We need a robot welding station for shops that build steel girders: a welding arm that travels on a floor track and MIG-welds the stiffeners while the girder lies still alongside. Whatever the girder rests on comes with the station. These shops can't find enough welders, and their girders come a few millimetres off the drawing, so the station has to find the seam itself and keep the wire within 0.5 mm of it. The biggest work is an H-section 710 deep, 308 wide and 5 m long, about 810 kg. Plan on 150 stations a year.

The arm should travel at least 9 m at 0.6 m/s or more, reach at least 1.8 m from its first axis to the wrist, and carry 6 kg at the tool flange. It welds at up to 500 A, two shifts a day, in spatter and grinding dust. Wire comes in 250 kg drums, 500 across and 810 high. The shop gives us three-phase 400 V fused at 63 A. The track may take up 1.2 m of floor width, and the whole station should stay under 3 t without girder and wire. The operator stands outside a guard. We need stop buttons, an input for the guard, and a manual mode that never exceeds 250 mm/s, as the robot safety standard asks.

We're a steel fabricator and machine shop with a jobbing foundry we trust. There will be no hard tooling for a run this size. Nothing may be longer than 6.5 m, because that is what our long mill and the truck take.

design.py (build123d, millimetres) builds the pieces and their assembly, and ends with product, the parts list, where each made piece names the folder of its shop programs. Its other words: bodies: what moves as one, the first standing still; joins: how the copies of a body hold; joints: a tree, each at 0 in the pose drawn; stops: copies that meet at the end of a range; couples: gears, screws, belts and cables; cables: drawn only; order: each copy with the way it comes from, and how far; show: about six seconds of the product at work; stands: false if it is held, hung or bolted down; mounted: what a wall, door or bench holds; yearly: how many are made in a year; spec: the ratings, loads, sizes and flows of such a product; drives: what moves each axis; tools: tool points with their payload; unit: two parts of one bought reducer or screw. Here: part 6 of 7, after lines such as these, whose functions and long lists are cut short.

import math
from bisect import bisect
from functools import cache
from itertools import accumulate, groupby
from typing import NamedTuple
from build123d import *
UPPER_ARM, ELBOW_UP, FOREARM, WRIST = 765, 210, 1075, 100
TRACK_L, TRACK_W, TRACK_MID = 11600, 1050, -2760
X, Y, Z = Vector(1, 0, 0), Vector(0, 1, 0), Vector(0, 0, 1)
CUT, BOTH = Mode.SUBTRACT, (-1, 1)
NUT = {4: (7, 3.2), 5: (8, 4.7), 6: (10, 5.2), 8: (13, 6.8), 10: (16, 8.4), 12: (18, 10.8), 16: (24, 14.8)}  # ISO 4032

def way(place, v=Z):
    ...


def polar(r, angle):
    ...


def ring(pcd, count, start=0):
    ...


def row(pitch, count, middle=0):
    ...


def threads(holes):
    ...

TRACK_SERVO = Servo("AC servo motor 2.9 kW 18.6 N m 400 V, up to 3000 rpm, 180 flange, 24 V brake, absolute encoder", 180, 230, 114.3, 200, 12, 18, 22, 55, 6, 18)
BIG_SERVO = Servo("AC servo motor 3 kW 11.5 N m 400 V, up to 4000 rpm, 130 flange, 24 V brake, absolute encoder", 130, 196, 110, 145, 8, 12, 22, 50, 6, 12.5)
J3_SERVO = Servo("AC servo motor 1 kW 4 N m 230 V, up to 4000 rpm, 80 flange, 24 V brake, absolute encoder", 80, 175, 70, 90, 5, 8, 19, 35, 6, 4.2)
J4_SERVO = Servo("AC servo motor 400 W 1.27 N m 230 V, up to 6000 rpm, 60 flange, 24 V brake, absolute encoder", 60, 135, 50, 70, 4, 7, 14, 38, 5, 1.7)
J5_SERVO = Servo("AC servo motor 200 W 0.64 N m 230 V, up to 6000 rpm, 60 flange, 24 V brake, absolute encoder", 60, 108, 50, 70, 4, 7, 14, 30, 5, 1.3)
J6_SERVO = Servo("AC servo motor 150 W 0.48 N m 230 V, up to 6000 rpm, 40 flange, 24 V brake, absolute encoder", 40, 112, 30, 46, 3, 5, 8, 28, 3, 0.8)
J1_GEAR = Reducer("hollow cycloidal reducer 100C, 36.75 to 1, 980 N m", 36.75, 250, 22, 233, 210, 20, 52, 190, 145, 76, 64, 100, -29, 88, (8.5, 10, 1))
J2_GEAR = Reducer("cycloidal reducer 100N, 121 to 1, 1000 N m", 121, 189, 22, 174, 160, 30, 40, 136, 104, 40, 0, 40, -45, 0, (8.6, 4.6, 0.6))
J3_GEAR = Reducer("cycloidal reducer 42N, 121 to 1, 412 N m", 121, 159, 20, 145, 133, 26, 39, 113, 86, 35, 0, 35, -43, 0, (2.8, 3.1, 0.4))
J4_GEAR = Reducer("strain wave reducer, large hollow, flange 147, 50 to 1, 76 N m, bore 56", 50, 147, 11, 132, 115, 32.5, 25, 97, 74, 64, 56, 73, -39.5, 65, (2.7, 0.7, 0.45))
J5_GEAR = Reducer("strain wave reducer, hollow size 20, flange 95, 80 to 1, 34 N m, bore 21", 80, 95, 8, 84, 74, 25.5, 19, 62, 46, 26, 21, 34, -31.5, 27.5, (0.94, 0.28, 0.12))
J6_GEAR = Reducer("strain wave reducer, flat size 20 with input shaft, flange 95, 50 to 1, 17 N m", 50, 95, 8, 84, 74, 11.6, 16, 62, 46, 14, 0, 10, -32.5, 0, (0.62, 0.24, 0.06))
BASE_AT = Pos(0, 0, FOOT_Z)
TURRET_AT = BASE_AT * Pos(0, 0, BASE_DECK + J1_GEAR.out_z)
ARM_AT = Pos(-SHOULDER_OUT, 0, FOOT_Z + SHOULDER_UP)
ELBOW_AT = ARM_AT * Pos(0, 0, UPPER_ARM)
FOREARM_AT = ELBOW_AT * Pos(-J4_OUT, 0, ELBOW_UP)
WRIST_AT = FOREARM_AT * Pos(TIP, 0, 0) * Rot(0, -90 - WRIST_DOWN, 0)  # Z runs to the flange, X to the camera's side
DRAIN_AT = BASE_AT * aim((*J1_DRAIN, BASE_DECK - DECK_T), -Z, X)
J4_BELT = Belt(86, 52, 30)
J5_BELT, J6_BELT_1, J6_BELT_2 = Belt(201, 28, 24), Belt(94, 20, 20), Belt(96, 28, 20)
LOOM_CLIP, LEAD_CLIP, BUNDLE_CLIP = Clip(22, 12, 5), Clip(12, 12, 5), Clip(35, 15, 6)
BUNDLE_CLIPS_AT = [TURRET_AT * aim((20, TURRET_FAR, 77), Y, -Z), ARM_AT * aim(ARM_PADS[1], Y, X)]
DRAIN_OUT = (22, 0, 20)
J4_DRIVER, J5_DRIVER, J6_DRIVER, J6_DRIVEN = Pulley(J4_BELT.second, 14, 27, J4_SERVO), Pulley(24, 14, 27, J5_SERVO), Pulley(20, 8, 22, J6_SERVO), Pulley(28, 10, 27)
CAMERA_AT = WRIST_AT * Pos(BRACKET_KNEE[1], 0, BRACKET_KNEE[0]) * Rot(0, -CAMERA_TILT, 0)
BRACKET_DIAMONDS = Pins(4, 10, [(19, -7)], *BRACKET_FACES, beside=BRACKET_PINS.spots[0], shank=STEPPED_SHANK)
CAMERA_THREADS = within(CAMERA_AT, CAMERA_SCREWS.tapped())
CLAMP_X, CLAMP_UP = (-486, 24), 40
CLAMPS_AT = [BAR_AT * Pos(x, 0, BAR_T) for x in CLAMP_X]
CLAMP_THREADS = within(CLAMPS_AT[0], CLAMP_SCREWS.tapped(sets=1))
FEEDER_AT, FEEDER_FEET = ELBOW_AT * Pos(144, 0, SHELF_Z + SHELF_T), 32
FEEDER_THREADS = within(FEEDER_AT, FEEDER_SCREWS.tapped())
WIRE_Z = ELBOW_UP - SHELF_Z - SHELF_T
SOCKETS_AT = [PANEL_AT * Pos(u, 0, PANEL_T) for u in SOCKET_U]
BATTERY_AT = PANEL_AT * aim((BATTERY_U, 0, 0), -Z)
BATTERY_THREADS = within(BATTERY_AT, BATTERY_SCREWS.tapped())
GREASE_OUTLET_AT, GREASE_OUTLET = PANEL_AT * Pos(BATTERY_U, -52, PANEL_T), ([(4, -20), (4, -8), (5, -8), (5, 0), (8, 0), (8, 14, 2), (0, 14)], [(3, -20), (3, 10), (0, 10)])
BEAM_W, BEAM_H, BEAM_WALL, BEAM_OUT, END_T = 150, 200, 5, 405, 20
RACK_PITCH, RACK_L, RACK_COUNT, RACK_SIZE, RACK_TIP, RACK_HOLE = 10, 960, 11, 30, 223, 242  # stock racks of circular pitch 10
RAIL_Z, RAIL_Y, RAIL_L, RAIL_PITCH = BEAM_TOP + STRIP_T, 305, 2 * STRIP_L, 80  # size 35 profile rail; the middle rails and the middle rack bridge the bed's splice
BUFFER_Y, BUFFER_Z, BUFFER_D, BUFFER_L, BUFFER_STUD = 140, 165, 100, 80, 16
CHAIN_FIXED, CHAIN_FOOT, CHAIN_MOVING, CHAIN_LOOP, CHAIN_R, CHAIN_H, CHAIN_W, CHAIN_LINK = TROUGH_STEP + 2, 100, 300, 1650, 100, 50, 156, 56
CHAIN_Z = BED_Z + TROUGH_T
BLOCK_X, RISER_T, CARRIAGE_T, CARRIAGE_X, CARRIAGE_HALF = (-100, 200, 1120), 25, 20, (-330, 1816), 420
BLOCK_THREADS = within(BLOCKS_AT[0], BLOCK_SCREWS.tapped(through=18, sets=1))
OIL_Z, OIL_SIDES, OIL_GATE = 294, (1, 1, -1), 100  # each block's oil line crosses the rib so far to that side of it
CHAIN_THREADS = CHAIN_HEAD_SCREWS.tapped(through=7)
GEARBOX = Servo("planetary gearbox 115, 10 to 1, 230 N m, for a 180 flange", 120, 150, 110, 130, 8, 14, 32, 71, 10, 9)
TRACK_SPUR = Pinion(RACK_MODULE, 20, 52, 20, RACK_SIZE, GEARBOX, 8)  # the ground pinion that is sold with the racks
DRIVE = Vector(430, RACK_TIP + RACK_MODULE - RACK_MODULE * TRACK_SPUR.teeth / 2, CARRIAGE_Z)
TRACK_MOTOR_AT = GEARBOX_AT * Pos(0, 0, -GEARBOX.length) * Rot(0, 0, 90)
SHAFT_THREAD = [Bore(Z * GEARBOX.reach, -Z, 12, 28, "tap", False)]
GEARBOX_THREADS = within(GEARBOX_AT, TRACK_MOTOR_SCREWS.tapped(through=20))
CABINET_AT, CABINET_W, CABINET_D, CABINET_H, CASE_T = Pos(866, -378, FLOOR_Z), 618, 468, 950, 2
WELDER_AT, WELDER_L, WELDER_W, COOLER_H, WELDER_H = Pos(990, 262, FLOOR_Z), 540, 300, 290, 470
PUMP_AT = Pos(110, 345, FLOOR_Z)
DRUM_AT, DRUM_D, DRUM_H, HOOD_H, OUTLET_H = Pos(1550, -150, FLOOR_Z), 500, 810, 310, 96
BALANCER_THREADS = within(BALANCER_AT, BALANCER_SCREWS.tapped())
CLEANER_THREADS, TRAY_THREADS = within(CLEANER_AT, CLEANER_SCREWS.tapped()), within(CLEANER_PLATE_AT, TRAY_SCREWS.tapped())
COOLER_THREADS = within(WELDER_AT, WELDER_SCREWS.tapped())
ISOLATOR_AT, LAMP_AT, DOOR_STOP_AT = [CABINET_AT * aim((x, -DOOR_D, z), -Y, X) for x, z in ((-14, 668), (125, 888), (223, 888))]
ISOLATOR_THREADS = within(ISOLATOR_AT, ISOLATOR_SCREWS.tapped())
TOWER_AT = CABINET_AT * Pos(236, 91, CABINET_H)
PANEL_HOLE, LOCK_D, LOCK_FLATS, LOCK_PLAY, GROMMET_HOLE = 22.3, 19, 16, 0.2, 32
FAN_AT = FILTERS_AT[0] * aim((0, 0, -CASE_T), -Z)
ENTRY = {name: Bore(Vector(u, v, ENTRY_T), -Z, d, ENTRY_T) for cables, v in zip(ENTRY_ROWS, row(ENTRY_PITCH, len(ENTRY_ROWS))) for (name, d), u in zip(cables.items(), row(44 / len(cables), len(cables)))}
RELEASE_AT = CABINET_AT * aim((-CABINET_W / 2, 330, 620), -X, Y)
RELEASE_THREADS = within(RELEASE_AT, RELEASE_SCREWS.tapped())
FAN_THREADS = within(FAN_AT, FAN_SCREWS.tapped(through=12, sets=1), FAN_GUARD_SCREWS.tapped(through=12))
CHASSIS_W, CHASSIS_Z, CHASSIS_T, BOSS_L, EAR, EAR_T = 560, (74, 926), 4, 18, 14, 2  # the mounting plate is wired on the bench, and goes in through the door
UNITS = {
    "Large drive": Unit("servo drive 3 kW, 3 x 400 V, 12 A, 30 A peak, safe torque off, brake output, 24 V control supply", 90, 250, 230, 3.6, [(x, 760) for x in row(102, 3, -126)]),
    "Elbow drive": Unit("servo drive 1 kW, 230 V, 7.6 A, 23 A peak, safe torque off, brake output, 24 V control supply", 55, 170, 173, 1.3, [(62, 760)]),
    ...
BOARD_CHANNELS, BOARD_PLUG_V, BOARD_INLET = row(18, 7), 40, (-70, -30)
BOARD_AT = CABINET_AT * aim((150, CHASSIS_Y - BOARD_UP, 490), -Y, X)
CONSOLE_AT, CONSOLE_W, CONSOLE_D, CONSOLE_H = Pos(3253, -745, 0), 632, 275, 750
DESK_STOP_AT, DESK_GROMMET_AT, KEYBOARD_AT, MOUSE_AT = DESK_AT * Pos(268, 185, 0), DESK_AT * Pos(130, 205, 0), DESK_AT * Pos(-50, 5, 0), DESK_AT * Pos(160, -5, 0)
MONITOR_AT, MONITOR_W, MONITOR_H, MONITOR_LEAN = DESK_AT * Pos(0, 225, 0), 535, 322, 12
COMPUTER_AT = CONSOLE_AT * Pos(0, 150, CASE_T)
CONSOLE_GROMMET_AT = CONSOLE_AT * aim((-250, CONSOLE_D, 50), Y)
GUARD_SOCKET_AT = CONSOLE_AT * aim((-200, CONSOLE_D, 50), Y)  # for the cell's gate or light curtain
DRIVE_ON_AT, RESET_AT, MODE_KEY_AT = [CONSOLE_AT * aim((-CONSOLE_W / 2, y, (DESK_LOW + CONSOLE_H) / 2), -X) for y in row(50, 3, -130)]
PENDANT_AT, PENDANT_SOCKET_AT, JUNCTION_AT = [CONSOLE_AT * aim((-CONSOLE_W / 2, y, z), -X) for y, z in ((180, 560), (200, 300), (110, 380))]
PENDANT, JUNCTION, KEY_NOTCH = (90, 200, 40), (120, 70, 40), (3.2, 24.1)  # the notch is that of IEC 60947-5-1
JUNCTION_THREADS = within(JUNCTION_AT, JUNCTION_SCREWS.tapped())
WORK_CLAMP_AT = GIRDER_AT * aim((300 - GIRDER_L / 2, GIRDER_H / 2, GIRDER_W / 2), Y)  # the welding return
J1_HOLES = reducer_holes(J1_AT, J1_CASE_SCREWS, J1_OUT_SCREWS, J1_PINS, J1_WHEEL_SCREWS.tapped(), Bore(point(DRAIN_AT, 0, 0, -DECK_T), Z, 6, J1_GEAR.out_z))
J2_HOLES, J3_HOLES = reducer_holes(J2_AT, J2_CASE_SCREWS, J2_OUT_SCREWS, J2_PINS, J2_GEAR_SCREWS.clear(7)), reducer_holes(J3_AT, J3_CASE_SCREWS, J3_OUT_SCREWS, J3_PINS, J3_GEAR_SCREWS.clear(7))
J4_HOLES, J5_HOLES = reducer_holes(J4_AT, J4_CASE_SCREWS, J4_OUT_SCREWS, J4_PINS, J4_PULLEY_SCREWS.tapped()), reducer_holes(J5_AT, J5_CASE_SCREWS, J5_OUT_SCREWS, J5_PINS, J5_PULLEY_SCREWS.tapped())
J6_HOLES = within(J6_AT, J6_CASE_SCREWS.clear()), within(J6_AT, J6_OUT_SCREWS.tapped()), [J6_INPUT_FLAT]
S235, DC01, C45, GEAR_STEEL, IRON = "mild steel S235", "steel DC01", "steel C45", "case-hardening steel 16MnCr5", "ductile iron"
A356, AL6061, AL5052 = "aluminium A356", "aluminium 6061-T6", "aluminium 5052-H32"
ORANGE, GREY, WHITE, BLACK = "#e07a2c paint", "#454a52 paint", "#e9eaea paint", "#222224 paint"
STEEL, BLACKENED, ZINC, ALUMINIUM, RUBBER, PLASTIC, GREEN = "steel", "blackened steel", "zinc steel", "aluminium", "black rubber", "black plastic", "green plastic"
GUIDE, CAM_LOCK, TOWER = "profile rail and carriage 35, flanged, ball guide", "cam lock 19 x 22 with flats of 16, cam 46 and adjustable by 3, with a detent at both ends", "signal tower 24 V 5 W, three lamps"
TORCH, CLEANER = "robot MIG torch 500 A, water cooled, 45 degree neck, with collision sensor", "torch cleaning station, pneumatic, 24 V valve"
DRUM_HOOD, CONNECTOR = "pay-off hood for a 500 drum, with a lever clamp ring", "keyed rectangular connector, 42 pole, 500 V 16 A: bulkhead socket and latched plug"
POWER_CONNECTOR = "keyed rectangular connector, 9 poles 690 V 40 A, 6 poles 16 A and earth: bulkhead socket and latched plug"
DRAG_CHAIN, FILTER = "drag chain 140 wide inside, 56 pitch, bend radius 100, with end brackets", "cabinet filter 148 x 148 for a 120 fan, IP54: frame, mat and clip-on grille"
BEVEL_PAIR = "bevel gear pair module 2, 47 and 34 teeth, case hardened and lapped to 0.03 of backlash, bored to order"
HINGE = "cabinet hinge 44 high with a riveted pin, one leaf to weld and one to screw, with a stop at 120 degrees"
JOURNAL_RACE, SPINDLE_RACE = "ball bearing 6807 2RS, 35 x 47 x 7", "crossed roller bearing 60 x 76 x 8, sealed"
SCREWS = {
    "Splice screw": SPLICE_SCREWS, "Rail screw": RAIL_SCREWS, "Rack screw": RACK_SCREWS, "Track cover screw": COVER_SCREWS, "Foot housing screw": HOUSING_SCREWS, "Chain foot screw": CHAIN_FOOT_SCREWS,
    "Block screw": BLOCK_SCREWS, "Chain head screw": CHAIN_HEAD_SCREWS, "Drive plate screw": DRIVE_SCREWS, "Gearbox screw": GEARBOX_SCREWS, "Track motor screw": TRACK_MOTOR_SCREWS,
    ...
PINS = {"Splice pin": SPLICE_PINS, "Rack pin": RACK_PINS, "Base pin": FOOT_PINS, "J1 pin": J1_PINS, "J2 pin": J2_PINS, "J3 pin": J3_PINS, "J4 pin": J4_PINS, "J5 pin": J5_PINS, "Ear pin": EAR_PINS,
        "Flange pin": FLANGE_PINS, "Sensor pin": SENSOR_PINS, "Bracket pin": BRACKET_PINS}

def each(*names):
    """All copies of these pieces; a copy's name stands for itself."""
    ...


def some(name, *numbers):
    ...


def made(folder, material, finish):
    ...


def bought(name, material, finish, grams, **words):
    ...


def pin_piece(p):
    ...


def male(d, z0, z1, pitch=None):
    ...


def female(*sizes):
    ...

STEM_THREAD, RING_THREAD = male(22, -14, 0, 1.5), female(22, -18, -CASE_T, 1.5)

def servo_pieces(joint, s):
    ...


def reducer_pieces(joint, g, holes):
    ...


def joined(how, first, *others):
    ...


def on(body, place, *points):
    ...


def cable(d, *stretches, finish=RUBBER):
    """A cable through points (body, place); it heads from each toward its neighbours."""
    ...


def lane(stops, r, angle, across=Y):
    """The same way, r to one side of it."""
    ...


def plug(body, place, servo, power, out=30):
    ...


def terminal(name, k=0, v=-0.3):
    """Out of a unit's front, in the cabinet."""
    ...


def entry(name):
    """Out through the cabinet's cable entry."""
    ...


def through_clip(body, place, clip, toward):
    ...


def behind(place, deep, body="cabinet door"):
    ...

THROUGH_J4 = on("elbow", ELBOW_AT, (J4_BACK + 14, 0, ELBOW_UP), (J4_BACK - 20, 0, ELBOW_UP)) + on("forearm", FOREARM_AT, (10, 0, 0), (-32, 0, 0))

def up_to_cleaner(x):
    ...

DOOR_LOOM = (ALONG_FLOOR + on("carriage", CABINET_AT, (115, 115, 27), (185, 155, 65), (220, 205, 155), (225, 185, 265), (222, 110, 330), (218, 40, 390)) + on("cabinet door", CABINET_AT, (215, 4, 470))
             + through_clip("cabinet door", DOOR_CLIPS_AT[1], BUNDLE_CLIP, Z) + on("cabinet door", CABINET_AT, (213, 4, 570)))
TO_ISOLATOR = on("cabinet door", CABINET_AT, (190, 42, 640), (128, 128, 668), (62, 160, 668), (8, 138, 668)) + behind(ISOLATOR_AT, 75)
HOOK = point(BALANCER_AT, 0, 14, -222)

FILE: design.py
# The welding bundle lies in a free bight on the deck, which J1 draws round the turret; from clip to clip it crosses J2 and J3 on their lines
BEHIND_ARM = (on("carriage", Location(), (650, 342, 715), (620, 335, 560), (585, 325, 395), (480, 318, 364), (330, 312, 364), (250, 365, 366), (330, 420, 380), (470, 418, 445), (500, 400, 600), (400, 350, 740))
              + on("turret", TURRET_AT, (255, 265, 30), (130, 206, 50)) + through_clip("turret", BUNDLE_CLIPS_AT[0], BUNDLE_CLIP, -X) + on("turret", TURRET_AT, (-60, 222, 52), (-135, 280, 130), (-150, 290, 297))
              + on("upper arm", ARM_AT, (42, 255, 160)) + through_clip("upper arm", BUNDLE_CLIPS_AT[1], BUNDLE_CLIP, Z) + on("upper arm", ARM_AT, (60, 222, 480), (28, 250, 660), (0, 262, UPPER_ARM)))
# The torch's one cable waves in the forearm's tunnel and bows in its fork: that is the spare length with which it follows J5 both ways at a radius of 60
TORCH_CABLE = (on("elbow", FEEDER_AT, (-116, 0, WIRE_Z)) + THROUGH_J4
               + on("forearm", FOREARM_AT, (-140, 14, 30), (-290, 8, -31), (-440, -16, -2), (-545, -32, 60), (-640, -14, 82), (-725, 0, 50)) + on("wrist", WRIST_AT, (0, 0, 0)) + on("tool", WRIST_AT, (0, 0, WRIST), (0, 0, 280)))
# The camera's hose slides in its two ball clamps, and draws on a loop that hangs behind the elbow
HOSE_LOOP = on("elbow", ELBOW_AT, (60, 170, 200), (-60, 215, 190), (-175, 262, 90), (-190, 290, -78), (-124, 310, -145), (-58, 320, -78), (-50, 312, 90), (2, 268, 240), (42, 185, 300))
WELDING_LINES = [
    # The wire conduit is 2.9 m long, for the arm stretched out along the track; what it has to spare here bows out toward the work
    cable(10, on("carriage", DRUM_AT, (0, 0, DRUM_H + HOOD_H + OUTLET_H), (0, 0, 1260), (-60, 25, 1390), (-125, 10, 1475)), [("jib", HOOK - Z * 45)],
          on("carriage", Location(), (1470, -340, 1865), (1600, -505, 1865), (1695, -680, 1830), (1620, -820, 1745), (1400, -830, 1735), (1210, -725, 1800), (875, -445, 1875), (540, -160, 1955)),
          on("elbow", FEEDER_AT, (355, -40, WIRE_Z - 40), (215, 0, WIRE_Z - 3), (160, 0, WIRE_Z))),
    cable(3, [("jib", HOOK), ("jib", HOOK - Z * 40)]),
    cable(20, TORCH_CABLE),  # water-cooled current lead, wire, gas, water return and the collision sensor's lead
    cable(24, on("carriage", WELDER_AT, (-254, 80, 400)), lane(BEHIND_ARM, 6, 180), on("elbow", FEEDER_AT, (-90, 255, 10), (-12, 190, 88), (0, 108, 100))),  # current, gas, water and feeder control
    cable(12, terminal("Controller", 0, 0.3), entry("camera"), on("carriage", Location(), (470, -60, 680), (490, 60, 770), (640, 230, 790), (690, 330, 775)), lane(BEHIND_ARM, 12, 0),
          on("elbow", FEEDER_AT, (-105, 235, 10), (-66, 170, 62), (-60, 108, 70))),  # camera and collision sensor
    cable(22, on("elbow", FEEDER_AT, (-60, 108, 100)), HOSE_LOOP, on("elbow", ELBOW_AT, (30, 112, 328), (-50, 35, 372)),  # the hose over the forearm guards the camera's lead
          on("elbow", CLAMPS_AT[1], (40, 0, CLAMP_UP), (-40, 0, CLAMP_UP)), on("elbow", CLAMPS_AT[0], (40, 0, CLAMP_UP), (-40, 0, CLAMP_UP)), on("forearm", FOREARM_AT, (-675, 0, 189), (-860, 0, 121)),
          on("tool", CAMERA_AT, (30, 0, -30), (30, 0, 28))),
    cable(7, terminal("Signal row"), entry("arc"), on("carriage", WELDER_AT, (-520, -300, 350), (-500, -170, 520), (-340, -60, 630), (-240, -40, 640))),  # arc on, set values and stop
    cable(5, terminal("Signal row"), entry("cleaner"), on("carriage", Location(), (330, -150, 480)), up_to_cleaner(7)),
    cable(18, on("carriage", WELDER_AT, (-254, -80, 400), (-340, -90, 380), (-475, -180, 250), (-525, -290, 236)), entry("welder")[::-1], on("carriage", CABINET_AT, (-195, 270, 200), (-155, 185, 90)), lane(DOOR_LOOM, 8, 0), TO_ISOLATOR),
    *[cable(10, on("carriage", WELDER_AT, (240, y, COOLER_H + 90), (290, y, COOLER_H + 80), (320, y, COOLER_H), (305, y, COOLER_H - 70), (270, y, COOLER_H - 80)), finish=finish)  # the cooler's supply, flow and return
      for y, finish in ((-90, RUBBER), (50, "blue rubber"), (90, "red rubber"))]]


def through_chain(y):
    middle = CHAIN_Z + CHAIN_H / 2
    return (on("frame", Pos(0, y, 0), (CHAIN_FIXED - 30, 0, middle), (CHAIN_FIXED + 200, 0, middle))
            + on("carriage", Pos(0, y, 0), (CHAIN_LOOP - 200, 0, middle), (CHAIN_LOOP - 60, 0, middle), *[(CHAIN_LOOP + u, 0, middle + CHAIN_R + v) for u, v in ring(2 * CHAIN_R, 8, -90)[:5]], (CHAIN_LOOP - 60, 0, middle + 2 * CHAIN_R),
                 (CHAIN_MOVING + 160, 0, middle + 2 * CHAIN_R), (CHAIN_MOVING + 10, 0, middle + 2 * CHAIN_R), (268, 0, 300), (266, 0, 380)))


def from_shop(y, side=1):
    """Under the bed, and through the last stool and the splice."""
    return on("frame", Pos(TRACK_MID, y, 0), (-620 - side * y, side * 700, 12), (-600 - side * y, side * 200, 12), (-400, 0, 24), (-170, 0, 56), (0, 0, 60))


def from_console(y):
    """Nearly three metres lie coiled under the bed's end, so that the console can stand outside the guard. Then along the sleepers, and back through the last stool."""
    coil = [(*polar(80 + y + 2.7 * k, 180 - 45 * k), 6) for k in range(31)]
    return (on("frame", CONSOLE_GROMMET_AT, (y - 4, 0, -40), (y - 4, 0, 0)) + on("frame", Pos(0, y, 0), (2980, -425, 14), (2900, -270, 16), (2790, -130, 20)) + on("frame", Pos(2840, -20, 0), *coil)
            + on("frame", Pos(0, y, 0), (2760, -178, 18), (2680, -155, 39), (2560, -150, 38), (2440, -150, 38), (-2440, -150, 38), (-2560, -150, 38))
            + on("frame", Pos(TRACK_MID, y, 0), (70, -150, 60), (-60, -150, 60), (-240, -150, 58), (-320, -75, 56), (-240, 0, 56), (-150, 0, 56), (-20, 0, 60)))


def to_junction(u):
    return behind(JUNCTION_AT * Pos(u, 0, 0), CASE_T + JUNCTION[2], "frame")


CHAIN_LINES = [
    *[cable(10, from_shop(y), through_chain(y), on("carriage", Location(), (340, y - 12, 470)), entry(core)[::-1], terminal("Mains terminal")[::-1], finish=GREEN if core == "PE" else RUBBER)
      for core, y in zip(("L1", "L2", "L3", "N", "PE"), row(11, 5, -42))],  # mains: five single cores of 16 mm2, so that they bend at ten diameters
    *[cable(13, on("frame", WORK_CLAMP_AT, (0, 0, 60), (y - 45, 0, 130)), on("frame", Pos(y - 45, 0, 0), (-2900, -860, 200), (-3200, -800, 14)), from_shop(y, -1), through_chain(y),
            on("carriage", WELDER_AT * Pos(0, y - 45, 0), (-660, -215, 150), (-560, -205, 380), (-420, -50, 440)), on("carriage", WELDER_AT, (-254, (y - 45) / 2, 400))) for y in row(14, 3, 45)],  # welding return: three cores of 35 mm2
    cable(8, from_shop(18), through_chain(18), on("carriage", WELDER_AT, (-630, -245, 120), (-560, -230, 420), (-360, 30, 570), (-240, 40, 600)), finish="blue rubber"),  # shielding gas
    cable(8, from_shop(-9), through_chain(-9), up_to_cleaner(-6), finish="blue rubber"),  # air
    cable(8, on("frame", COMPUTER_AT, (-150, 40, 40), (-200, 45, 42)), from_console(9), through_chain(9), entry("data")[::-1], terminal("Controller", 0, -0.3)[::-1]),  # data and 24 V
    cable(10, to_junction(-45)[::-1], on("frame", CONSOLE_AT, (-215, 110, 230), (-240, 170, 100)), from_console(0), through_chain(0), entry("safety")[::-1], terminal("Signal row", 0, 0.3)[::-1]),  # 24 cores, from the console's terminals
    *[cable(5, behind(at, 47, "frame")[::-1], on("frame", CONSOLE_AT, (u - 190, 0, 716), (u - 190, 60, 660)), to_junction(u)) for at, u in ((DRIVE_ON_AT, 15), (RESET_AT, 0), (MODE_KEY_AT, -15))],
    *[cable(5, behind(at, deep, "frame")[::-1], on("frame", CONSOLE_AT, bend), to_junction(u))
      for at, deep, bend, u in ((DESK_STOP_AT, 47, (100, 160, 480), 30), (GUARD_SOCKET_AT, 14, (-175, 190, 160), -30), (PENDANT_SOCKET_AT, 14, (-200, 180, 330), 45))],
    cable(7, on("frame", PENDANT_AT, (0, 120, 20), (0, 170, 20), (-50, 330, 30), (-20, 400, 50), (20, 330, 70)), on("frame", PENDANT_SOCKET_AT, (0, 0, 45), (0, 0, 16))),  # the pendant's lead is drawn short
    cable(8, on("frame", COMPUTER_AT, (150, 40, 40), (200, 40, 70), (180, 50, 400)), on("frame", DESK_GROMMET_AT, (0, 0, -60), (0, 0, 8)), on("frame", MONITOR_AT, (120, 34, 24), (100, 62, 70), (100, 27, 90)))]
DRIVES = [(name, k) for name in ("Large drive", "Elbow drive", "Wrist drive") for k in range(len(UNITS[name].at))]
LINKS = (("Breaker", 0, "Line filter", 0, 10), ("Line filter", 0, "Contactor", 0, 10), ("Contactor", 0, "Contactor", 1, 10), ("Contactor", 1, "Terminal row", 0, 10),
         ("Line filter", 0, "Branch breaker", 0, 8), ("Branch breaker", 0, "Power supply", 0, 7), ("Terminal row", 0, "Branch breaker", 1, 8), ("Power supply", 0, "Fuse block", 0, 7),
         *[("Fuse block", 0, name, 0, 5) for name in ("Controller", "Safety relay", "Signal row")], ("Controller", 0, "Signal row", 0, 8), ("Safety relay", 0, "Signal row", 0, 10),
         *[("Safety relay", 0, "Contactor", k, 5) for k in (0, 1)], *[("Large drive", k, "Large drive", k + 1, 7) for k in (0, 1)], ("Large drive", 2, "Braking resistor", 0, 6),
         *[(*(("Terminal row", 0) if name == "Large drive" else ("Branch breaker", 1)), name, k, 8) for name, k in DRIVES],  # supply
         *[(source, 0, *drive, d) for source, d in (("Fuse block", 4), ("Controller", 5), ("Safety relay", 4)) for drive in DRIVES],  # control supply; bus; quick stop and safe torque off
         *[(*drive, "Terminal row", 0, 9) for drive in DRIVES],  # three phases and earth, on to the looms
         ("Mains terminal", 0, "Line filter", 0, 6), ("Track battery", 0, "Large drive", 0, 3))
OIL_WAY = on("carriage", PUMP_AT, (70, 0, 30), (130, -20, 40), (165, -230, 60)) + on("carriage", Location(), (266, 52, 375), (266, 52, 312))


def to_block(x, end, side):
    """From the hatch, along the rib and through it, to that end of a block."""
    gate = x + end * OIL_GATE
    toward = math.copysign(1, gate - 266)
    along = [(266 + 70 * toward, side * 70, 300), (gate - 50 * toward, side * 70, 298)] * (abs(gate - 266) > OIL_GATE)
    return on("carriage", Location(), (262 + 10 * toward, side * 56, 304), *along, (gate, side * 115, OIL_Z), (gate, side * 240, OIL_Z), (x + 85 * end, side * (RAIL_Y - 8), 287), (x + 56 * end, side * RAIL_Y, 286))


OIL_LINES = [  # to the six blocks and the pinion
    *[cable(4, [(body, p + X * (6 * k - 15) * (p.Z < 380 and p.Y < 60)) for body, p in OIL_WAY], to_block(*port), finish="white plastic")
      for k, port in enumerate((x, end, side) for x, end in zip(BLOCK_X, OIL_SIDES) for side in BOTH)],
    cable(4, OIL_WAY, on("carriage", Pos(DRIVE.X, DRIVE.Y, 0), (-150, -124, OIL_Z + 2), (-120, -70, OIL_Z), (-85, -30, 290), (-37, 0, 268)), finish="white plastic")]


def board_plug(u, v):
    return on("carriage", BOARD_AT, (u, v, 40), (u, v, 12))


PAST_UNITS = on("carriage", CABINET_AT, (-190, 170, 590), (-200, 230, 420))
CABINET_WIRES = [
    *[cable(d, terminal(a, i, 0.3), terminal(b, j)[::-1]) for a, i, b, j, d in LINKS],
    cable(16, terminal("Mains terminal", 0, 0.3), on("carriage", CABINET_AT, (-192, 240, 85), (-160, 145, 45)), lane(DOOR_LOOM, 9, 180), TO_ISOLATOR),
    cable(10, terminal("Breaker"), on("carriage", CABINET_AT, (-225, 245, 180), (-165, 160, 70)), lane(DOOR_LOOM, 12, 95), TO_ISOLATOR),
    cable(6, terminal("Safety relay", 0, 0.3), on("carriage", CABINET_AT, (-50, 220, 400), (-140, 160, 100)), lane(DOOR_LOOM, 9.5, 265), on("cabinet door", CABINET_AT, (223, 90, 820)), behind(DOOR_STOP_AT, 47)),
    cable(5, terminal("Controller", 0, 0.3), on("carriage", CABINET_AT, (-185, 240, 440), (-150, 160, 100)), lane(DOOR_LOOM, 14.5, 286), on("cabinet door", CABINET_AT, (135, 90, 820)), behind(LAMP_AT, 47)),
    cable(5, terminal("Controller"), on("carriage", CABINET_AT, (-160, 170, 480), (200, 130, 700)), behind(TOWER_AT, 14, "carriage")), cable(4, terminal("Fuse block"), on("carriage", FAN_AT, (0, 110, 30), (0, 60, 19))),
    cable(3, on("carriage", BATTERY_AT, (0, 0, 24), (0, 0, 50)), on("carriage", SOCKETS_AT[2], (10, 0, -45), (10, 0, -14))),
    cable(6, terminal("Safety relay"), board_plug(*BOARD_INLET)),
    *[cable(3, terminal(*drive), board_plug(u, BOARD_PLUG_V)) for drive, u in zip(DRIVES, BOARD_CHANNELS)],  # each drive's brake output to its relay
    *[cable(4, terminal("Terminal row", 0, 0.3), board_plug(u, -BOARD_PLUG_V)) for u in BOARD_CHANNELS],  # each brake's pair
    cable(10, terminal("Terminal row"), on("carriage", CABINET_AT, (-200, 250, 420)), behind(RELEASE_AT, 0, "carriage")),
    *[cable(ENTRY[name].d, terminal("Terminal row"), entry(name), on("carriage", at, (0, 0, 112), (0, 0, 92))) for name, at in zip(("power J1 to J3", "power J4 to J6"), SOCKETS_AT)],
    cable(ENTRY["track power"].d, terminal("Terminal row"), entry("track power"), plug("carriage", TRACK_MOTOR_AT, TRACK_SERVO, True, 45)),
    # The encoders' screened leads run unbroken to their drives; the arm's six share a sleeve
    cable(ENTRY["track encoder"].d, terminal(*DRIVES[0]), PAST_UNITS, entry("track encoder"), plug("carriage", TRACK_MOTOR_AT, TRACK_SERVO, False, 45)),
    *[cable(5, terminal(*drive), lane(PAST_UNITS + entry("encoders") + on("carriage", SOCKETS_AT[2], (0, 0, 112), (0, 0, 92)), 5.3, 60 * k)) for k, drive in enumerate(DRIVES[1:])],
    cable(5, terminal("Controller"), entry("pump"), on("carriage", PUMP_AT, (240, -290, 100), (200, -190, 90), (170, -20, 80), (70, 0, 70)))]
DRAIN_TUBE = cable(8, on("carriage", DRAIN_AT, DRAIN_OUT), on("carriage", BASE_AT, (100, 50, 70), (200, 70, 38)), behind(GREASE_OUTLET_AT, 20, "carriage"), finish="white plastic")
AXES = ("track", "J1", "J2", "J3", "J4", "J5", "J6")
BAY_WELD = (  # the torch dips into a bay of the girder, and welds along one stiffener, the flange and the next stiffener
    (-2015, 100, 33.6, 24.8, 8, -47.9, -112, 3.2, False), (-2066, 100, 40, 16.7, 8.7, -33.6, -98.6, 0.6, False), (-1859, 96, 18.1, -12.9, 4.7, -26.6, -81.4, 0.6, True),
    (-1682, 90, -0.4, -33.9, 0, -24.5, -45, 0.6, True), (-920, 90, 1.9, -31.6, 0, -24.5, 0, 1.2, True), (-174, 90, -0.4, -33.9, 0, -24.5, 45, 1.2, True),
    (3, 84, 18.1, -12.9, -4.7, -26.6, 81.4, 0.6, True), (210, 80, 40, 16.7, -8.7, -33.6, 98.6, 0.6, True), (152, 80, 31.7, 22.3, -8, -47.3, 112, 0.6, False))
TOOL = way(WRIST_AT)
TRACK_RATIO = 360 / (RACK_PITCH * TRACK_SPUR.teeth)  # degrees of the pinion a millimetre

product = {
    "name": "Rail-mounted seven-axis arc welding station",
    "yearly": 150,
    "pieces": {
        "Sleeper": made("sleeper", S235, GREY),
        "Bed beam": made("bed_beam", S235, GREY),
        "Rail strip": made("rail_strip", S235, GREY),
        "Rack strip": made("rack_strip", S235, GREY),
        "End plate": made("end_plate", S235, GREY),
        "Splice plate": made("splice_plate", S235, GREY),
        "Chain trough": made("chain_trough", DC01, GREY),
        "Trough stool": made("trough_stool", S235, GREY),
        "Splice nut": {"bought": "ISO4032 M12"},
        "Levelling foot": bought("levelling foot M16 x 70 with a hexagon socket, 80 base, 20 kN", "steel", ZINC, 420, threads=male(16, 12, 80)),
        "Foot nut": {"bought": "ISO4032 M16"},
        "Rail": bought(GUIDE, "bearing steel", STEEL, round(6.3 * RAIL_L)),
        "Rack": bought("rack 30 x 30 x 960, circular pitch 10, hardened and ground, with ends for butting and two dowel holes", "steel", BLACKENED, 5900),
        "Buffer": bought("rubber buffer 100 x 80 with an M16 stud, 400 J", "rubber", RUBBER, 1000, threads=male(BUFFER_STUD, -END_T, 0)),
        "Track cover": made("track_cover", DC01, GREY),
        "Foot housing": made("foot_housing", DC01, GREY),
        "Drag chain": bought(DRAG_CHAIN, "pa6", PLASTIC, 11700),
        "Chain head": bought(DRAG_CHAIN, "steel", ZINC, 300, threads=threads(CHAIN_THREADS)),
        "Chain foot nut": {"bought": "ISO4032 M5"},
        "Guide block": bought(GUIDE, "bearing steel", STEEL, 1560, threads=threads(BLOCK_THREADS)),
        "Riser": made("riser", S235, GREY),
        "Carriage plate": made("carriage_plate", S235, GREY),
        "Pedestal": made("pedestal", S235, GREY),
        "Arm pad": made("arm_pad", S235, GREY),
        "Carriage rib": made("carriage_rib", S235, GREY),
        "Cross bar": made("cross_bar", S235, GREY),
        "Striker": made("striker", S235, GREY),
        "Chain block": made("chain_block", S235, GREY),
        "Drive plate": made("drive_plate", S235, BLACKENED),
        "Drive plate washer": {"bought": "ISO7089 M12"},
        "Jack block": made("jack_block", S235, BLACKENED),
        "Jack screw": {"bought": "ISO4017 M8x35"},
        "Jack nut": {"bought": "ISO4032 M8"},
        "Gearbox case": bought(GEARBOX.name, "steel", STEEL, 6200, threads=threads(GEARBOX_THREADS)),
        "Gearbox output": bought(GEARBOX.name, "steel", STEEL, 2300, threads=threads(SHAFT_THREAD)),
        "Gearbox input": bought(GEARBOX.name, "steel", STEEL, 500),
        "Track pinion": bought("spur pinion, circular pitch 10, 20 teeth, 30 wide, hardened and ground, bore 32 with keyway", "steel", BLACKENED, 740, threads=threads(TRACK_SPUR.holes)),
        "Track pinion set screw": {"bought": "ISO4026 M8x8"},
        "Pinion washer": bought("large washer DIN 440, 13.5 x 44 x 4", "steel", ZINC, 43),
        "Pinion screw": {"bought": "ISO4017 M12x30"},
        **servo_pieces("Track", TRACK_SERVO),
        "Deck": made("deck", DC01, WHITE),
        "Deck skirt": made("deck_skirt", DC01, WHITE),
        "Deck end": made("deck_end", DC01, WHITE),
        "Drum ring": made("drum_ring", DC01, WHITE),
        "Cleaner stand": made("cleaner_stand", DC01, WHITE),
        "Stand web": made("stand_web", DC01, WHITE),
        "Cleaner post": made("cleaner_post", S235, GREY),
        "Cleaner plate": made("cleaner_plate", S235, GREY),
        "Torch cleaner": bought(CLEANER, "steel", GREY, 9000, threads=threads(CLEANER_THREADS)),
        "Nozzle clamp": bought(CLEANER, "aluminium", ALUMINIUM, 1800),
        "Spatter tray": bought("wire cutter with spatter tray, pneumatic", "steel", GREY, 2400, threads=threads(TRAY_THREADS)),
        "Wire drum": bought("drum of welding wire 1.2, 250 kg", "card", "#c99a4a paint", 250000, prop=True),
        "Hood band": bought(DRUM_HOOD, "steel", "chrome", 780),
        "Hood": bought(DRUM_HOOD, "pc", "clear", 900),
        "Hood outlet": bought(DRUM_HOOD, "aluminium", ALUMINIUM, 280),
        "Post foot": made("post_foot", S235, WHITE),
        "Post": made("post", S235, WHITE),
        "Post cap": made("post_cap", S235, WHITE),
        "Jib pivot": made("jib_pivot", S235, WHITE),
        "Jib": made("jib", S235, WHITE),
        "Jib cap": bought("ribbed plug for 40 x 3 square tube", "hdpe", "grey plastic", 6),
        "Balancer": bought("spring balancer 1 to 3 kg, 1.5 m", "aluminium", "#e6c619 paint", 1100, threads=threads(BALANCER_THREADS)),
        "Balancer hook": bought("spring balancer 1 to 3 kg, 1.5 m", "steel", BLACKENED, 20),
        "Water cooler": bought("torch water cooler 400 V 300 W, 1.5 kW of cooling, with flow switch", "steel", BLACK, 22000, threads=threads(COOLER_THREADS)),
        "Power source": bought("MIG power source 500 A, 3 x 400 V 31 kVA, with its own breaker", "steel", BLACK, 50000),
        "Oil pump": bought("automatic oil pump 24 V 30 W, 2 litres, with level switch and seven metered outlets", "pc", PLASTIC, 2600),
        "Cabinet shell": made("cabinet_shell", DC01, BLACK),
        "Cabinet floor": made("cabinet_floor", DC01, BLACK),
        "Cabinet top": made("cabinet_top", DC01, BLACK),
        "Mounting plate": made("mounting_plate", S235, ZINC),
        "Plate boss": bought("weld boss M8, 25 x 18", "steel", STEEL, 62, threads=female(8, 0, BOSS_L)),
        **{name: bought(u.name, "pa6", "grey plastic", 1000 * u.kg) for name, u in UNITS.items()},
        "Brake board": made("brake_board", "FR4", "green plastic"),
        "Board spacer": bought("spacer sleeve 3.2 x 6 x 10", "pa6", "white plastic", 0.3),
        "Earth lug": bought("ring terminal M6, 16 mm2", "copper", "tin", 5),
        "Fan": bought("axial fan 120 x 120 x 38, 24 V 7 W, 185 m3/h, with M4 inserts", "pbt", PLASTIC, 300, threads=threads(FAN_THREADS)),
        "Fan guard": bought("finger guard for a 120 fan", "steel", ZINC, 45),
        "Filter frame": bought(FILTER, "abs", PLASTIC, 45),
        "Filter mat": bought(FILTER, "foam", "white plastic", 8),
        "Filter grille": bought(FILTER, "abs", PLASTIC, 45),
        "Filter nut": {"bought": "ISO4032 M4"},
        "Cable entry": bought("split cable entry frame 70 x 330, IP54, with a rubber insert that seals and grips each cable", "pa6", PLASTIC, 340),
        "Entry nut": {"bought": "ISO4032 M5"},

        "Brake release": bought("brake release unit 24 V 2 A, IP54: seven keyed hold-to-run buttons, with its own sealed lead battery and charger", "abs", "grey plastic", 1400, threads=threads(RELEASE_THREADS)),
        "Cabinet eye": bought("eye bolt DIN 580 M10", "steel", ZINC, 110, threads=male(10, -15, 0)),
        "Eye nut": {"bought": "ISO4032 M10"},
        "Tower foot": bought(TOWER, "aluminium", "chrome", 300, threads=STEM_THREAD),
        "Tower red lamp": bought(TOWER, "pc", "#a5545a plastic", 40),
        "Tower green lamp": bought(TOWER, "pc", "#58a060 plastic", 40),
        "Tower blue lamp": bought(TOWER, "pc", "#5f7f96 plastic", 40),
        "Tower cap": bought(TOWER, "aluminium", "chrome", 20),
        "Tower nut": bought("panel nut M22 x 1.5", "pa6", PLASTIC, 4, threads=female(22, -9, -CASE_T, 1.5)),
        "Hinge pin leaf": bought(HINGE, "steel", ZINC, 140),
        "Hinge door leaf": bought(HINGE, "steel", ZINC, 45),
        "Hinge plate": made("hinge_plate", S235, BLACK),
        "Cabinet door": made("cabinet_door", DC01, ORANGE),
        "Door seal": bought("self-adhesive EPDM door seal, a 6 mm sponge bulb on a firm foot", "foam", RUBBER, 110, flexible=True),
        "Earth stud": bought("earthing weld stud M6 x 12 with a flange of 14", "steel", ZINC, 4, threads=male(6, 1, 12)),
        "Earth nut": {"bought": "ISO4032 M6"},
        "Clip stud": bought("weld stud M6 x 12 with a flange of 14", "steel", ZINC, 4, threads=male(6, 1, 12)),
        "Door clip": bought(BUNDLE_CLIP.name, "steel", ZINC, 24),
        "Clip nut": {"bought": "ISO4032 M6"},
        "Lock case": bought(CAM_LOCK, "zinc", "chrome", 60, threads=male(LOCK_D, -CASE_T, 6, 1)),
        "Lock plug": bought(CAM_LOCK, "zinc", "chrome", 40),
        "Lock bezel": bought("lock ring M19 x 1", "zinc", "chrome", 12, threads=female(LOCK_D, 0, 6, 1)),
        "Isolator handle": bought("isolator handle, lockable, fixed by two screws", "pa6", "dark grey plastic", 110),
        "Isolator": bought("main switch 3 x 400 V 80 A, door mounted, with two M4 inserts", "pa6", "grey plastic", 350, threads=threads(ISOLATOR_THREADS)),
        "Start button": bought("lit push button head 22 mm, green", "pc", "#55e03a plastic", 15, threads=STEM_THREAD),
        "Start contacts": bought("contact block 1 NO with a 24 V lamp", "pa6", "grey plastic", 30, threads=RING_THREAD),
        "Stop button": bought("emergency stop button 22 mm, 40 mm head, twist release", "pa6", "#c0282e plastic", 28, threads=STEM_THREAD),
        "Stop collar": bought("emergency stop legend disc 60", "pvc", "#e6c619 plastic", 3),
        "Stop contacts": bought("contact block 2 NC, 240 V 3 A, for an emergency stop", "pa6", "grey plastic", 32, threads=RING_THREAD),
        "Base": made("base", IRON, ORANGE),
        "Stop pin": made("stop_pin", C45, BLACKENED),
        "Stop sleeve": bought("buffer sleeve 25 x 36 x 32, 90 Shore A", "rubber", RUBBER, 20, flexible=True),
        "Drain elbow": bought("elbow fitting M10 for an 8 tube", "brass", "nickel", 35, threads=male(10, -8, 0)),
        "Grease outlet": bought("bulkhead fitting M10 for an 8 tube, with a screw cap", "brass", "nickel", 25, threads=male(10, -8, 0)),
        "Connector panel": made("connector_panel", S235, BLACK),
        "Power socket": bought(POWER_CONNECTOR, "aluminium", "grey paint", 240),
        "Power plug": bought(POWER_CONNECTOR, "aluminium", "grey paint", 280),
        "Loom socket": bought(CONNECTOR, "aluminium", "grey paint", 220),
        "Loom plug": bought(CONNECTOR, "aluminium", "grey paint", 260),
        "Encoder battery": bought("encoder battery box 3.6 V with three primary lithium cells, diode and fuse", "abs", PLASTIC, 110, threads=threads(BATTERY_THREADS)),
        "Cable guard": made("cable_guard", S235, BLACKENED),
        "Turret": made("turret", IRON, ORANGE),
        "Turret eye": bought("eye bolt M16 with a long collar", "steel", ORANGE, 420, threads=male(16, -24, 0)),
        "J1 seal": bought("shaft seal 60 x 75 x 8", "rubber NBR", RUBBER, 20),
        **reducer_pieces("J1", J1_GEAR, J1_HOLES),
        "J1 wheel": made("j1_wheel", GEAR_STEEL, STEEL),
        **servo_pieces("J1", BIG_SERVO),
        "J1 pinion": made("j1_pinion", GEAR_STEEL, STEEL),
        "J1 pinion set screw": {"bought": "ISO4026 M6x6"},
        "Loom plate": made("loom_plate", S235, BLACKENED),
        "Loom spacer": bought("spacer sleeve 5.3 x 10 x 20", "steel", ZINC, 9),
        "Loom bush": bought("split rubber bush for a 56 hole, grips a 27 loom", "rubber", RUBBER, 22),
        "Loom clip": bought(LOOM_CLIP.name, "steel", ZINC, 12),
        "Lead clip": bought(LEAD_CLIP.name, "steel", ZINC, 8),
        "Bundle clip": bought(BUNDLE_CLIP.name, "steel", ZINC, 24),
        "J2 seal": bought("shaft seal 40 x 55 x 8", "rubber NBR", RUBBER, 14),
        **reducer_pieces("J2", J2_GEAR, J2_HOLES),
        **servo_pieces("J2", BIG_SERVO),
        "Upper arm": made("upper_arm", IRON, ORANGE),
        "Elbow": made("elbow", A356, ORANGE),
        "Elbow cap": bought("rubber-covered sealing cap 28 x 5", "rubber NBR", RUBBER, 5),
        "J3 seal": bought("shaft seal 35 x 47 x 7", "rubber NBR", RUBBER, 9),
        **reducer_pieces("J3", J3_GEAR, J3_HOLES),
        **servo_pieces("J3", J3_SERVO),
        "Grease plug": {"bought": "ISO4026 M8x10"},
        "J4 tube": made("j4_tube", AL6061, ALUMINIUM),
        **reducer_pieces("J4", J4_GEAR, J4_HOLES),
        "J4 pulley": made("j4_pulley", AL6061, ALUMINIUM),
        **servo_pieces("J4", J4_SERVO),
        "J4 motor plate": made("j4_motor_plate", S235, BLACKENED),
        "Belt cover": made("belt_cover", DC01, BLACK),
        "J4 motor pulley": bought(J4_DRIVER.name, "aluminium", ALUMINIUM, 55, threads=threads(J4_DRIVER.holes)),
        "J4 motor pulley set screw": {"bought": "ISO4026 M4x5"},
        "J4 belt": bought(J4_BELT.name, "rubber", RUBBER, 0.17 * J4_BELT.teeth, flexible=True),
        "Bar foot": made("bar_foot", S235, ORANGE),
        "Bar post": made("bar_post", S235, ORANGE),
        "Hose bar": made("hose_bar", S235, ORANGE),
        "Hose clamp": bought("ball clamp for a 26 hose", "pa6", PLASTIC, 260, threads=threads(CLAMP_THREADS)),
        "Feeder shelf": made("feeder_shelf", DC01, ORANGE),
        "Wire feeder": bought("MIG feeder with four rolls and gas valve, 24 V 120 W", "pa6", PLASTIC, 4200, threads=threads(FEEDER_THREADS)),
        "Feeder motor": bought("MIG feeder with four rolls and gas valve, 24 V 120 W", "steel", "#1c2f8f paint", 2600),
        "Forearm": made("forearm", A356, ORANGE),
        "J4 liner": made("j4_liner", "PA12", PLASTIC),
        "Near cover": made("near_cover", A356, ORANGE),
        "Far cover": made("far_cover", A356, ORANGE),
        **reducer_pieces("J5", J5_GEAR, J5_HOLES),
        "J5 pulley": made("j5_pulley", AL6061, ALUMINIUM),
        **servo_pieces("J5", J5_SERVO),
        "J5 motor plate": made("j5_motor_plate", S235, BLACKENED),
        "J5 motor pulley": bought(J5_DRIVER.name, "aluminium", ALUMINIUM, 35, threads=threads(J5_DRIVER.holes)),
        "J5 motor pulley set screw": {"bought": "ISO4026 M4x5"},
        **servo_pieces("J6", J6_SERVO),
        "J6 motor plate": made("j6_motor_plate", S235, BLACKENED),
        "J6 motor pulley": bought(J6_DRIVER.name, "aluminium", ALUMINIUM, 35, threads=threads(J6_DRIVER.holes)),
        "J6 motor pulley set screw": {"bought": "ISO4026 M4x5"},
        "J5 belt": bought(J5_BELT.name, "rubber", RUBBER, 0.17 * J5_BELT.teeth, flexible=True),
        "J6 motor belt": bought(J6_BELT_1.name, "rubber", RUBBER, 0.17 * J6_BELT_1.teeth, flexible=True),
        "J6 wrist belt": bought(J6_BELT_2.name, "rubber", RUBBER, 0.17 * J6_BELT_2.teeth, flexible=True),
        "Idler stub": made("idler_stub", C45, BLACKENED),
        "Idler pulley": made("idler_pulley", AL6061, ALUMINIUM),
        "Idler bearing outer ring": {"bought": "BEARING 6800"},
        "Idler bearing inner ring": {"bought": "BEARING 6800"},
        "Stub washer": bought("large washer 4.3 x 12 x 1", "steel", ZINC, 0.8),
        "Wrist body": made("wrist_body", AL6061, "black anodised aluminium"),
        "Wrist ear": made("wrist_ear", AL6061, "black anodised aluminium"),
        "Wrist plug": {"bought": "ISO4026 M6x6"},
        "End cap": bought("rubber-covered sealing cap 16 x 4", "rubber NBR", RUBBER, 1.5),
        "Journal shim": made("journal_shim", DC01, STEEL),
        "Journal": made("journal", C45, BLACKENED),
        "Journal bearing outer ring": bought(JOURNAL_RACE, "bearing steel", STEEL, 18),
        "Journal bearing inner ring": bought(JOURNAL_RACE, "bearing steel", STEEL, 11),
        "J6 shaft pulley": bought(J6_DRIVEN.name, "aluminium", ALUMINIUM, 55, threads=threads(J6_DRIVEN.holes)),
        "J6 shaft pulley set screw": {"bought": "ISO4026 M4x5"},
        **reducer_pieces("J6", J6_GEAR, J6_HOLES),
        "J6 hub": made("j6_hub", C45, BLACKENED),
        "Hub shim": bought("shim ring DIN 988, 22 x 32 x 1", "steel", STEEL, 3.3),
        "Bevel wheel": bought(BEVEL_PAIR, "steel", BLACKENED, 360),
        "Bevel ring": bought(BEVEL_PAIR, "steel", BLACKENED, 270),
        "Spindle seal": bought("shaft seal 40 x 47 x 4", "rubber NBR", RUBBER, 3),
        "Spindle bearing outer ring": bought(SPINDLE_RACE, "bearing steel", STEEL, 58),
        "Spindle bearing inner ring": bought(SPINDLE_RACE, "bearing steel", STEEL, 32),
        "Retainer": made("retainer", S235, BLACKENED),
        "Tool flange": made("tool_flange", C45, BLACKENED),
        "Torch adapter": made("torch_adapter", AL6061, "black anodised aluminium"),
        "Collision sensor": bought(TORCH, "aluminium", ALUMINIUM, 900),
        "Torch body": bought(TORCH, "pa6", PLASTIC, 380),
        "Torch nut": bought(TORCH, "aluminium", "#b3262c paint", 90),
        "Torch neck": bought(TORCH, "stainless steel", STEEL, 620),
        "Gas nozzle": bought(TORCH, "copper", "nickel", 90),
        "Contact tip": bought(TORCH, "copper", "copper", 35),
        "Camera bracket": made("camera_bracket", AL5052, "black anodised aluminium"),
        "Seam camera": bought("line laser seam finder with camera, 24 V 10 W", "aluminium", GREY, 800, threads=threads(CAMERA_THREADS)),
        "Button side": made("button_side", DC01, WHITE),
        "Console side": made("console_side", DC01, WHITE),
        "Console top": made("console_top", DC01, WHITE),
        "Console front": made("console_front", DC01, WHITE),
        "Console back": made("console_back", DC01, WHITE),
        "Service cover": made("service_cover", DC01, WHITE),
        "Weld nut": bought("hexagon weld nut M4", "steel", STEEL, 0.8, threads=female(4, 0, NUT[4][1])),
        "Door keeper": made("door_keeper", DC01, WHITE),
        "Console door": made("console_door", DC01, WHITE),
        "Lower door pivot": bought("weld-on door pivot, pin 6, lower", "steel", ZINC, 35),
        "Upper door pivot": bought("weld-on door pivot, pin 6, upper", "steel", ZINC, 35),
        "Lock plate": bought("lock escutcheon 26 x 66, M19 x 1", "pa6", PLASTIC, 10, threads=female(LOCK_D, 0, 6, 1)),
        "Console grommet": bought("rubber grommet for a 32 hole, bore 26", "rubber", RUBBER, 6),
        "Reset button": bought("lit push button head 22 mm, blue", "pc", "#2f62c8 plastic", 15, threads=STEM_THREAD),
        "Reset contacts": bought("contact block 1 NO with a 24 V lamp", "pa6", "grey plastic", 30, threads=RING_THREAD),
        "Drive button": bought("lit push button head 22 mm, white", "pc", "white plastic", 15, threads=STEM_THREAD),
        "Drive contacts": bought("contact block 1 NO with a 24 V lamp", "pa6", "grey plastic", 30, threads=RING_THREAD),
        "Mode key": bought("key selector head 22 mm, 2 positions, maintained, key free in both", "zinc", "chrome", 50, threads=STEM_THREAD),
        "Mode contacts": bought("contact block 1 NO and 1 NC, 240 V 3 A", "pa6", "grey plastic", 32, threads=RING_THREAD),
        "Pendant": bought("jog pendant 24 V with three-position enabling switch, stop button, a holding magnet in its back and 15 m of coiled lead", "abs", PLASTIC, 900),
        "Pendant socket": bought("keyed panel socket 22 mm, 12 poles 24 V 2 A", "pa6", PLASTIC, 22, threads=STEM_THREAD),
        "Pendant socket nut": bought("panel nut M22 x 1.5", "pa6", PLASTIC, 4, threads=female(22, -9, -CASE_T, 1.5)),
        "Console terminals": bought("terminal box 24 V, 24 way, with two M4 inserts", "pa6", "grey plastic", 220, threads=threads(JUNCTION_THREADS)),
        "Guard socket": bought("keyed panel socket 22 mm, 8 poles 24 V 2 A", "pa6", PLASTIC, 20, threads=STEM_THREAD),
        "Guard socket nut": bought("panel nut M22 x 1.5", "pa6", PLASTIC, 4, threads=female(22, -9, -CASE_T, 1.5)),
        "Desk grommet": bought("desk grommet 60", "abs", PLASTIC, 12),
        "Computer": bought("fanless industrial computer 24 V 60 W", "aluminium", BLACK, 4500),
        "Monitor": bought("monitor 24 inch, 24 V 25 W", "abs", "white plastic", 2600),
        "Screen": bought("monitor 24 inch, 24 V 25 W", "glass", "#3c3d40 plastic", 600),
        "Keyboard": bought("wireless keyboard", "abs", PLASTIC, 480),
        "Mouse": bought("wireless mouse", "abs", PLASTIC, 90),
        "Trestle flange": made("trestle_flange", S235, GREY),
        "Trestle foot": made("trestle_foot", S235, GREY),
        "Trestle web": made("trestle_web", S235, GREY),
        "Trestle horn": made("trestle_horn", S235, GREY),
        "Trestle end": made("trestle_end", S235, GREY),
        "Girder": bought("H-beam 700 x 300 with stiffeners, the work", "steel", "#8c8c8e paint", 810000, prop=True),
        "Work clamp": bought("switchable magnet for the welding return, 600 A, holds 2 kN", "steel", ZINC, 900),
        "Diamond pin": pin_piece(BRACKET_DIAMONDS),
        **{name: pin_piece(p) for name, p in PINS.items()},
        **{name: {"bought": f"{s.head} M{s.d}x{s.length}"} for name, s in SCREWS.items()}},
    "bodies": {
        "frame": [],
        "carriage": each("Chain head", "Guide block", "Riser", "Carriage plate", "Block screw", "Pedestal", "Arm pad", "Carriage rib", "Cross bar", "Striker", "Chain block", "Chain head screw", "Drive plate",
            "Drive plate screw", "Gearbox case", "Gearbox screw", "Track stator", "Track brake", "Track encoder", "Track motor screw", "Deck", "Deck skirt", "Deck end", "Drum ring",
            "Deck screw", "Cleaner stand", "Cleaner post", "Cleaner plate", "Torch cleaner", "Nozzle clamp", "Cleaner screw", "Spatter tray", "Tray screw", "Wire drum", "Hood band",
            "Hood", "Hood outlet", "Post foot", "Post", "Post cap", "Jib pivot", "Post screw", "Water cooler", "Cooler screw", "Power source", "Power source screw", "Oil pump",
            "Oil pump screw", "Cabinet shell", "Cabinet floor", "Cabinet top", "Mounting plate", "Cabinet screw", "Large drive", "Elbow drive", "Wrist drive", "Controller",
            "Power supply", "Safety relay", "Breaker", "Line filter", "Contactor", "Branch breaker", "Fuse block", "Braking resistor", "Terminal row", "Signal row", "Unit screw", "Brake board",
            "Board spacer", "Board screw", "Fan", "Fan screw", "Fan guard", "Fan guard screw", "Cabinet eye", "Eye nut", "Tower foot",
            "Tower red lamp", "Tower green lamp", "Tower blue lamp", "Tower cap", "Tower nut", "Hinge pin leaf", "Hinge screw", "Hinge plate", *[f"Earth {part}-{k}" for part in ("stud", "lug", "nut") for k in (1, 3, 5)], "Earth lug-6", "Earth lug-7", "Earth screw", "Deck earth screw",
            "Base", "Base screw", "Connector panel", "Panel screw", "Loom socket", "Socket screw", "Loom plug", "Encoder battery", "Battery screw", "Cable guard",
            "J1 reducer output", "J1 output screw", "J1 pin", "Base pin", "Stop pin", "Stop sleeve", "Drain elbow", "Grease outlet", "Power socket", "Power plug", "Drive plate washer",
            "Jack block", "Jack screw", "Jack nut", "Stand web", "Plate boss", "Mounting plate screw", "Mains terminal", "Track battery", "Filter frame", "Filter mat", "Filter grille",
            "Filter nut", "Cable entry", "Entry screw", "Entry nut", "Brake release", "Release screw", "Clip stud-1", "Door clip-1", "Clip nut-1"),
        "track pinion": each("Gearbox output", "Track pinion", "Track pinion set screw", "Pinion washer", "Pinion screw"),
        "track rotor": each("Gearbox input", "Track rotor"),
        "jib": each("Jib", "Jib cap", "Balancer", "Balancer hook", "Balancer screw"),
        "cabinet door": each("Earth lug-2", "Hinge door leaf", "Cabinet door", "Earth stud-2", "Earth nut-2", "Lock case-1", "Lock case-2", "Lock bezel", "Isolator handle", "Isolator",
            "Isolator screw", "Start button", "Start contacts", "Stop button-1", "Stop collar-1", "Stop contacts-1", "Door seal", "Clip stud-2", "Door clip-2", "Clip nut-2"),
        "console door": each("Lock case-3", "Console door", "Lock plate"),
        "lower lock": each("Lock plug-1"),
        "upper lock": each("Lock plug-2"),
        "console lock": each("Lock plug-3"),
        "turret": each("Turret", "Turret eye", "J1 seal", "J1 reducer case", "J1 case screw", "J1 stator", "J1 brake", "J1 encoder", "J1 motor screw", "Loom plate", "Loom spacer",
            "Loom screw", "Loom bush", "J2 seal", "J2 reducer case", "J2 case screw", "J2 stator", "J2 brake", "J2 encoder", "J2 motor screw", "Grease plug-1", "Grease plug-2",
            "Grease plug-5", "Loom clip-1", "Loom clip screw-1", "Bundle clip-1", "Bundle clip screw-1"),
        "J1 input": each("J1 reducer input", "J1 wheel", "J1 wheel screw"),
        "J1 rotor": each("J1 rotor", "J1 pinion", "J1 pinion set screw"),
        "upper arm": each("J2 reducer output", "J2 output screw", "Upper arm", "J3 reducer output", "J3 output screw", "Grease plug-3", "Grease plug-4", "J2 pin", "J3 pin",
            "Loom clip-2", "Loom clip screw-2", "Bundle clip-2", "Bundle clip screw-2"),
        "J2 rotor": each("J2 reducer input", "J2 rotor", "J2 gear screw"),
        "elbow": each("Elbow", "Elbow cap", "J3 seal", "J3 reducer case", "J3 case screw", "J3 stator", "J3 brake", "J3 encoder", "J3 motor screw", "J4 tube", "J4 reducer case", "J4 case screw",
            "J4 stator", "J4 brake", "J4 encoder", "J4 motor screw", "J4 belt", "Bar foot", "Bar post", "Hose bar", "Bar screw", "Hose clamp", "Clamp screw", "Feeder shelf",
            "Shelf screw", "Wire feeder", "Feeder motor", "Feeder screw", "Grease plug-6", "Loom clip-3", "Loom clip screw-3", "J4 motor plate", "J4 plate screw", "Belt cover", "Belt cover screw"),
        "J3 rotor": each("J3 reducer input", "J3 rotor", "J3 gear screw"),
        "forearm": each("J4 reducer output", "J4 output screw", "Forearm", "Near cover", "Far cover", "Near cover screw", "Far cover screw", "J5 reducer case", "J5 case screw", "J5 stator",
            "J5 brake", "J5 encoder", "J5 motor plate", "J5 motor screw", "J5 plate screw", "J6 stator", "J6 brake", "J6 encoder", "J6 motor plate", "J6 motor screw",
            "J6 plate screw", "J5 belt", "J6 motor belt", "J6 wrist belt", "Idler stub", "Idler screw", "Idler bearing inner ring", "Stub washer", "Stub screw",
            "J4 pin", "J4 liner", "Liner screw", "Lead clip", "Loom clip screw-4", "J6 reducer case", "J6 case screw"),
        "J4 input": each("J4 reducer input", "J4 pulley", "J4 pulley screw"),
        "J4 rotor": each("J4 rotor", "J4 motor pulley", "J4 motor pulley set screw"),
        "wrist": each("J5 reducer output", "J5 output screw", "J5 pin", "Wrist ear", "Ear pin", "Diamond pin-1", "Ear screw", "Wrist body", "Wrist plug", "End cap", "Journal shim", "Journal", "Journal screw", "Journal bearing outer ring",
            "Spindle seal", "Spindle bearing outer ring", "Retainer", "Retainer screw"),
        "J5 input": each("J5 reducer input", "J5 pulley", "J5 pulley screw"),
        "J5 rotor": each("J5 rotor", "J5 motor pulley", "J5 motor pulley set screw"),
        "J6 rotor": each("J6 rotor", "J6 motor pulley", "J6 motor pulley set screw"),
        "J6 idler": each("Idler pulley", "Idler bearing outer ring"),
        "J6 shaft": each("J6 reducer output", "J6 output screw", "J6 hub", "Hub shim", "Bevel wheel", "Bevel wheel screw", "Journal bearing inner ring"),
        "J6 input": each("J6 reducer input", "J6 shaft pulley", "J6 shaft pulley set screw"),
        "tool": each("Tool flange", "Spindle bearing inner ring", "Bevel ring", "Bevel ring screw", "Flange pin", "Torch adapter", "Adapter screw", "Collision sensor", "Torch body", "Torch nut", "Torch neck",
            "Gas nozzle", "Contact tip", "Sensor screw", "Sensor pin", "Camera bracket", "Bracket screw", "Bracket pin", "Diamond pin-2", "Diamond pin-3", "Seam camera", "Camera screw")},
    "joins": [
        # MIG welds: each half of the bed, the carriage, deck, post, cabinet, console and trestles
        *[join for k, sleepers in enumerate((range(1, 7), range(7, 12))) for beam in some("Bed beam", 2 * k + 1, 2 * k + 2)
          for join in joined("weld", beam, *some("Sleeper", *sleepers), f"End plate-{k + 1}", f"Splice plate-{k + 1}")],
        *[[f"{strip}-{k + 1}", f"Bed beam-{k // 3 * 2 + side}", "weld"] for k in range(6) for side, strip in ((1, "Rail strip"), (2, "Rack strip"))],
        *[[f"Chain trough-{k // 2 - 2}", f"Sleeper-{k}", "weld"] for k in range(7, 12)],
        *[join for k in range(6) for join in joined("weld", f"Trough stool-{k + 1}", f"Sleeper-{k + 1}", f"Chain trough-{k // 2 + 4}")],
        *joined("weld", "Carriage plate", "Pedestal", "Carriage rib", "Cross bar", "Chain block", "Riser"), *joined("weld", "Pedestal", "Arm pad"), *joined("weld", "Drive plate", "Jack block"),
        *joined("weld", "Cross bar", "Carriage rib", "Riser-3", "Riser-6"), *[[f"Striker-{k + 1}", f"Carriage rib-{k % 2 + 1}", "weld"] for k in range(4)],
        *joined("weld", "Deck", "Deck skirt", "Deck end", "Drum ring", "Cleaner stand", "Stand web", "Cleaner post"), *joined("weld", "Cleaner stand", "Stand web", "Cleaner post"), *joined("weld", "Cleaner post", "Cleaner plate"),
        *joined("weld", "Post", "Post foot", "Post cap"), *joined("weld", "Post cap", "Jib pivot"), *joined("weld", "Bar post", "Bar foot", "Hose bar"),
        *joined("weld", "Cabinet shell", "Cabinet floor", "Cabinet top", "Plate boss", "Hinge plate"), *joined("weld", "Cabinet door", "Hinge door leaf"), *joined("glue", "Cabinet door", "Door seal"),
        *[[piece, f"Earth stud-{k}", "weld"] for k, piece in enumerate(("Mounting plate-1", "Cabinet door-1", "Connector panel-1", "Sleeper-6", "Cabinet shell-1"), 1)],
        ["Cabinet floor-1", "Clip stud-1", "weld"], ["Cabinet door-1", "Clip stud-2", "weld"],
        *[join for side in ("Button side", "Console side") for join in joined("weld", side, "Console top", "Console front", "Console back")], *joined("weld", "Console back", "Weld nut"),
        *joined("weld", "Console front", "Door keeper", "Lower door pivot", "Upper door pivot"),
        *[join for k in (1, 2) for join in joined("weld", f"Trestle web-{k}", f"Trestle foot-{k}", f"Trestle flange-{k}", f"Trestle horn-{k}", f"Trestle end-{k}")],
        *joined("press", "Base", "Cable guard", "Stop pin"), *joined("press", "Stop pin", "Stop sleeve"), *joined("press", "Turret", "J1 seal", "J2 seal"), *joined("press", "Elbow", "Elbow cap", "J3 seal", "J4 tube"),
        *joined("press", "Track rotor", "Gearbox input"),  # the gearbox's slit hub is clamped on the shaft by a screw of its own
        *joined("press", "Idler pulley", "Idler bearing outer ring"), *joined("press", "Wrist body", "Spindle seal", "End cap-1"),
        *joined("press", "Journal", "Journal bearing outer ring"), *joined("press", "Bevel wheel", "Journal bearing inner ring"), *joined("press", "Tool flange", "Spindle bearing inner ring", "Flange pin"),
        *joined("press", "Splice plate-1", "Splice pin"), *[[f"Rack strip-{(k + 1) // 4 + 1}", f"Rack pin-{k + 1}", "press"] for k in range(2 * RACK_COUNT)], *joined("press", "Arm pad", "Base pin"),
        *[[f"{joint} reducer output-1", f"{joint} pin-1", "press"] for joint in AXES[1:6]], *joined("press", "Wrist ear", "Ear pin", "Diamond pin-1", "End cap-2"), *joined("press", "Torch adapter", "Sensor pin"), *joined("press", "Camera bracket", "Bracket pin", "Diamond pin-2", "Diamond pin-3"),
        *joined("press", "Jib", "Jib cap"), *joined("rests", "Desk grommet", "Console top"), *joined("magnet", "Work clamp", "Girder"), *joined("magnet", "Pendant", "Button side"),
        *joined("rests", "Wire drum", "Deck"), *joined("clamp", "Hood band", "Wire drum"), *joined("rests", "Computer", "Console back"),
        *[[f"{name}-1", "Console top-1", "rests"] for name in ("Monitor", "Keyboard", "Mouse")], *joined("rests", "Girder", "Trestle flange")],
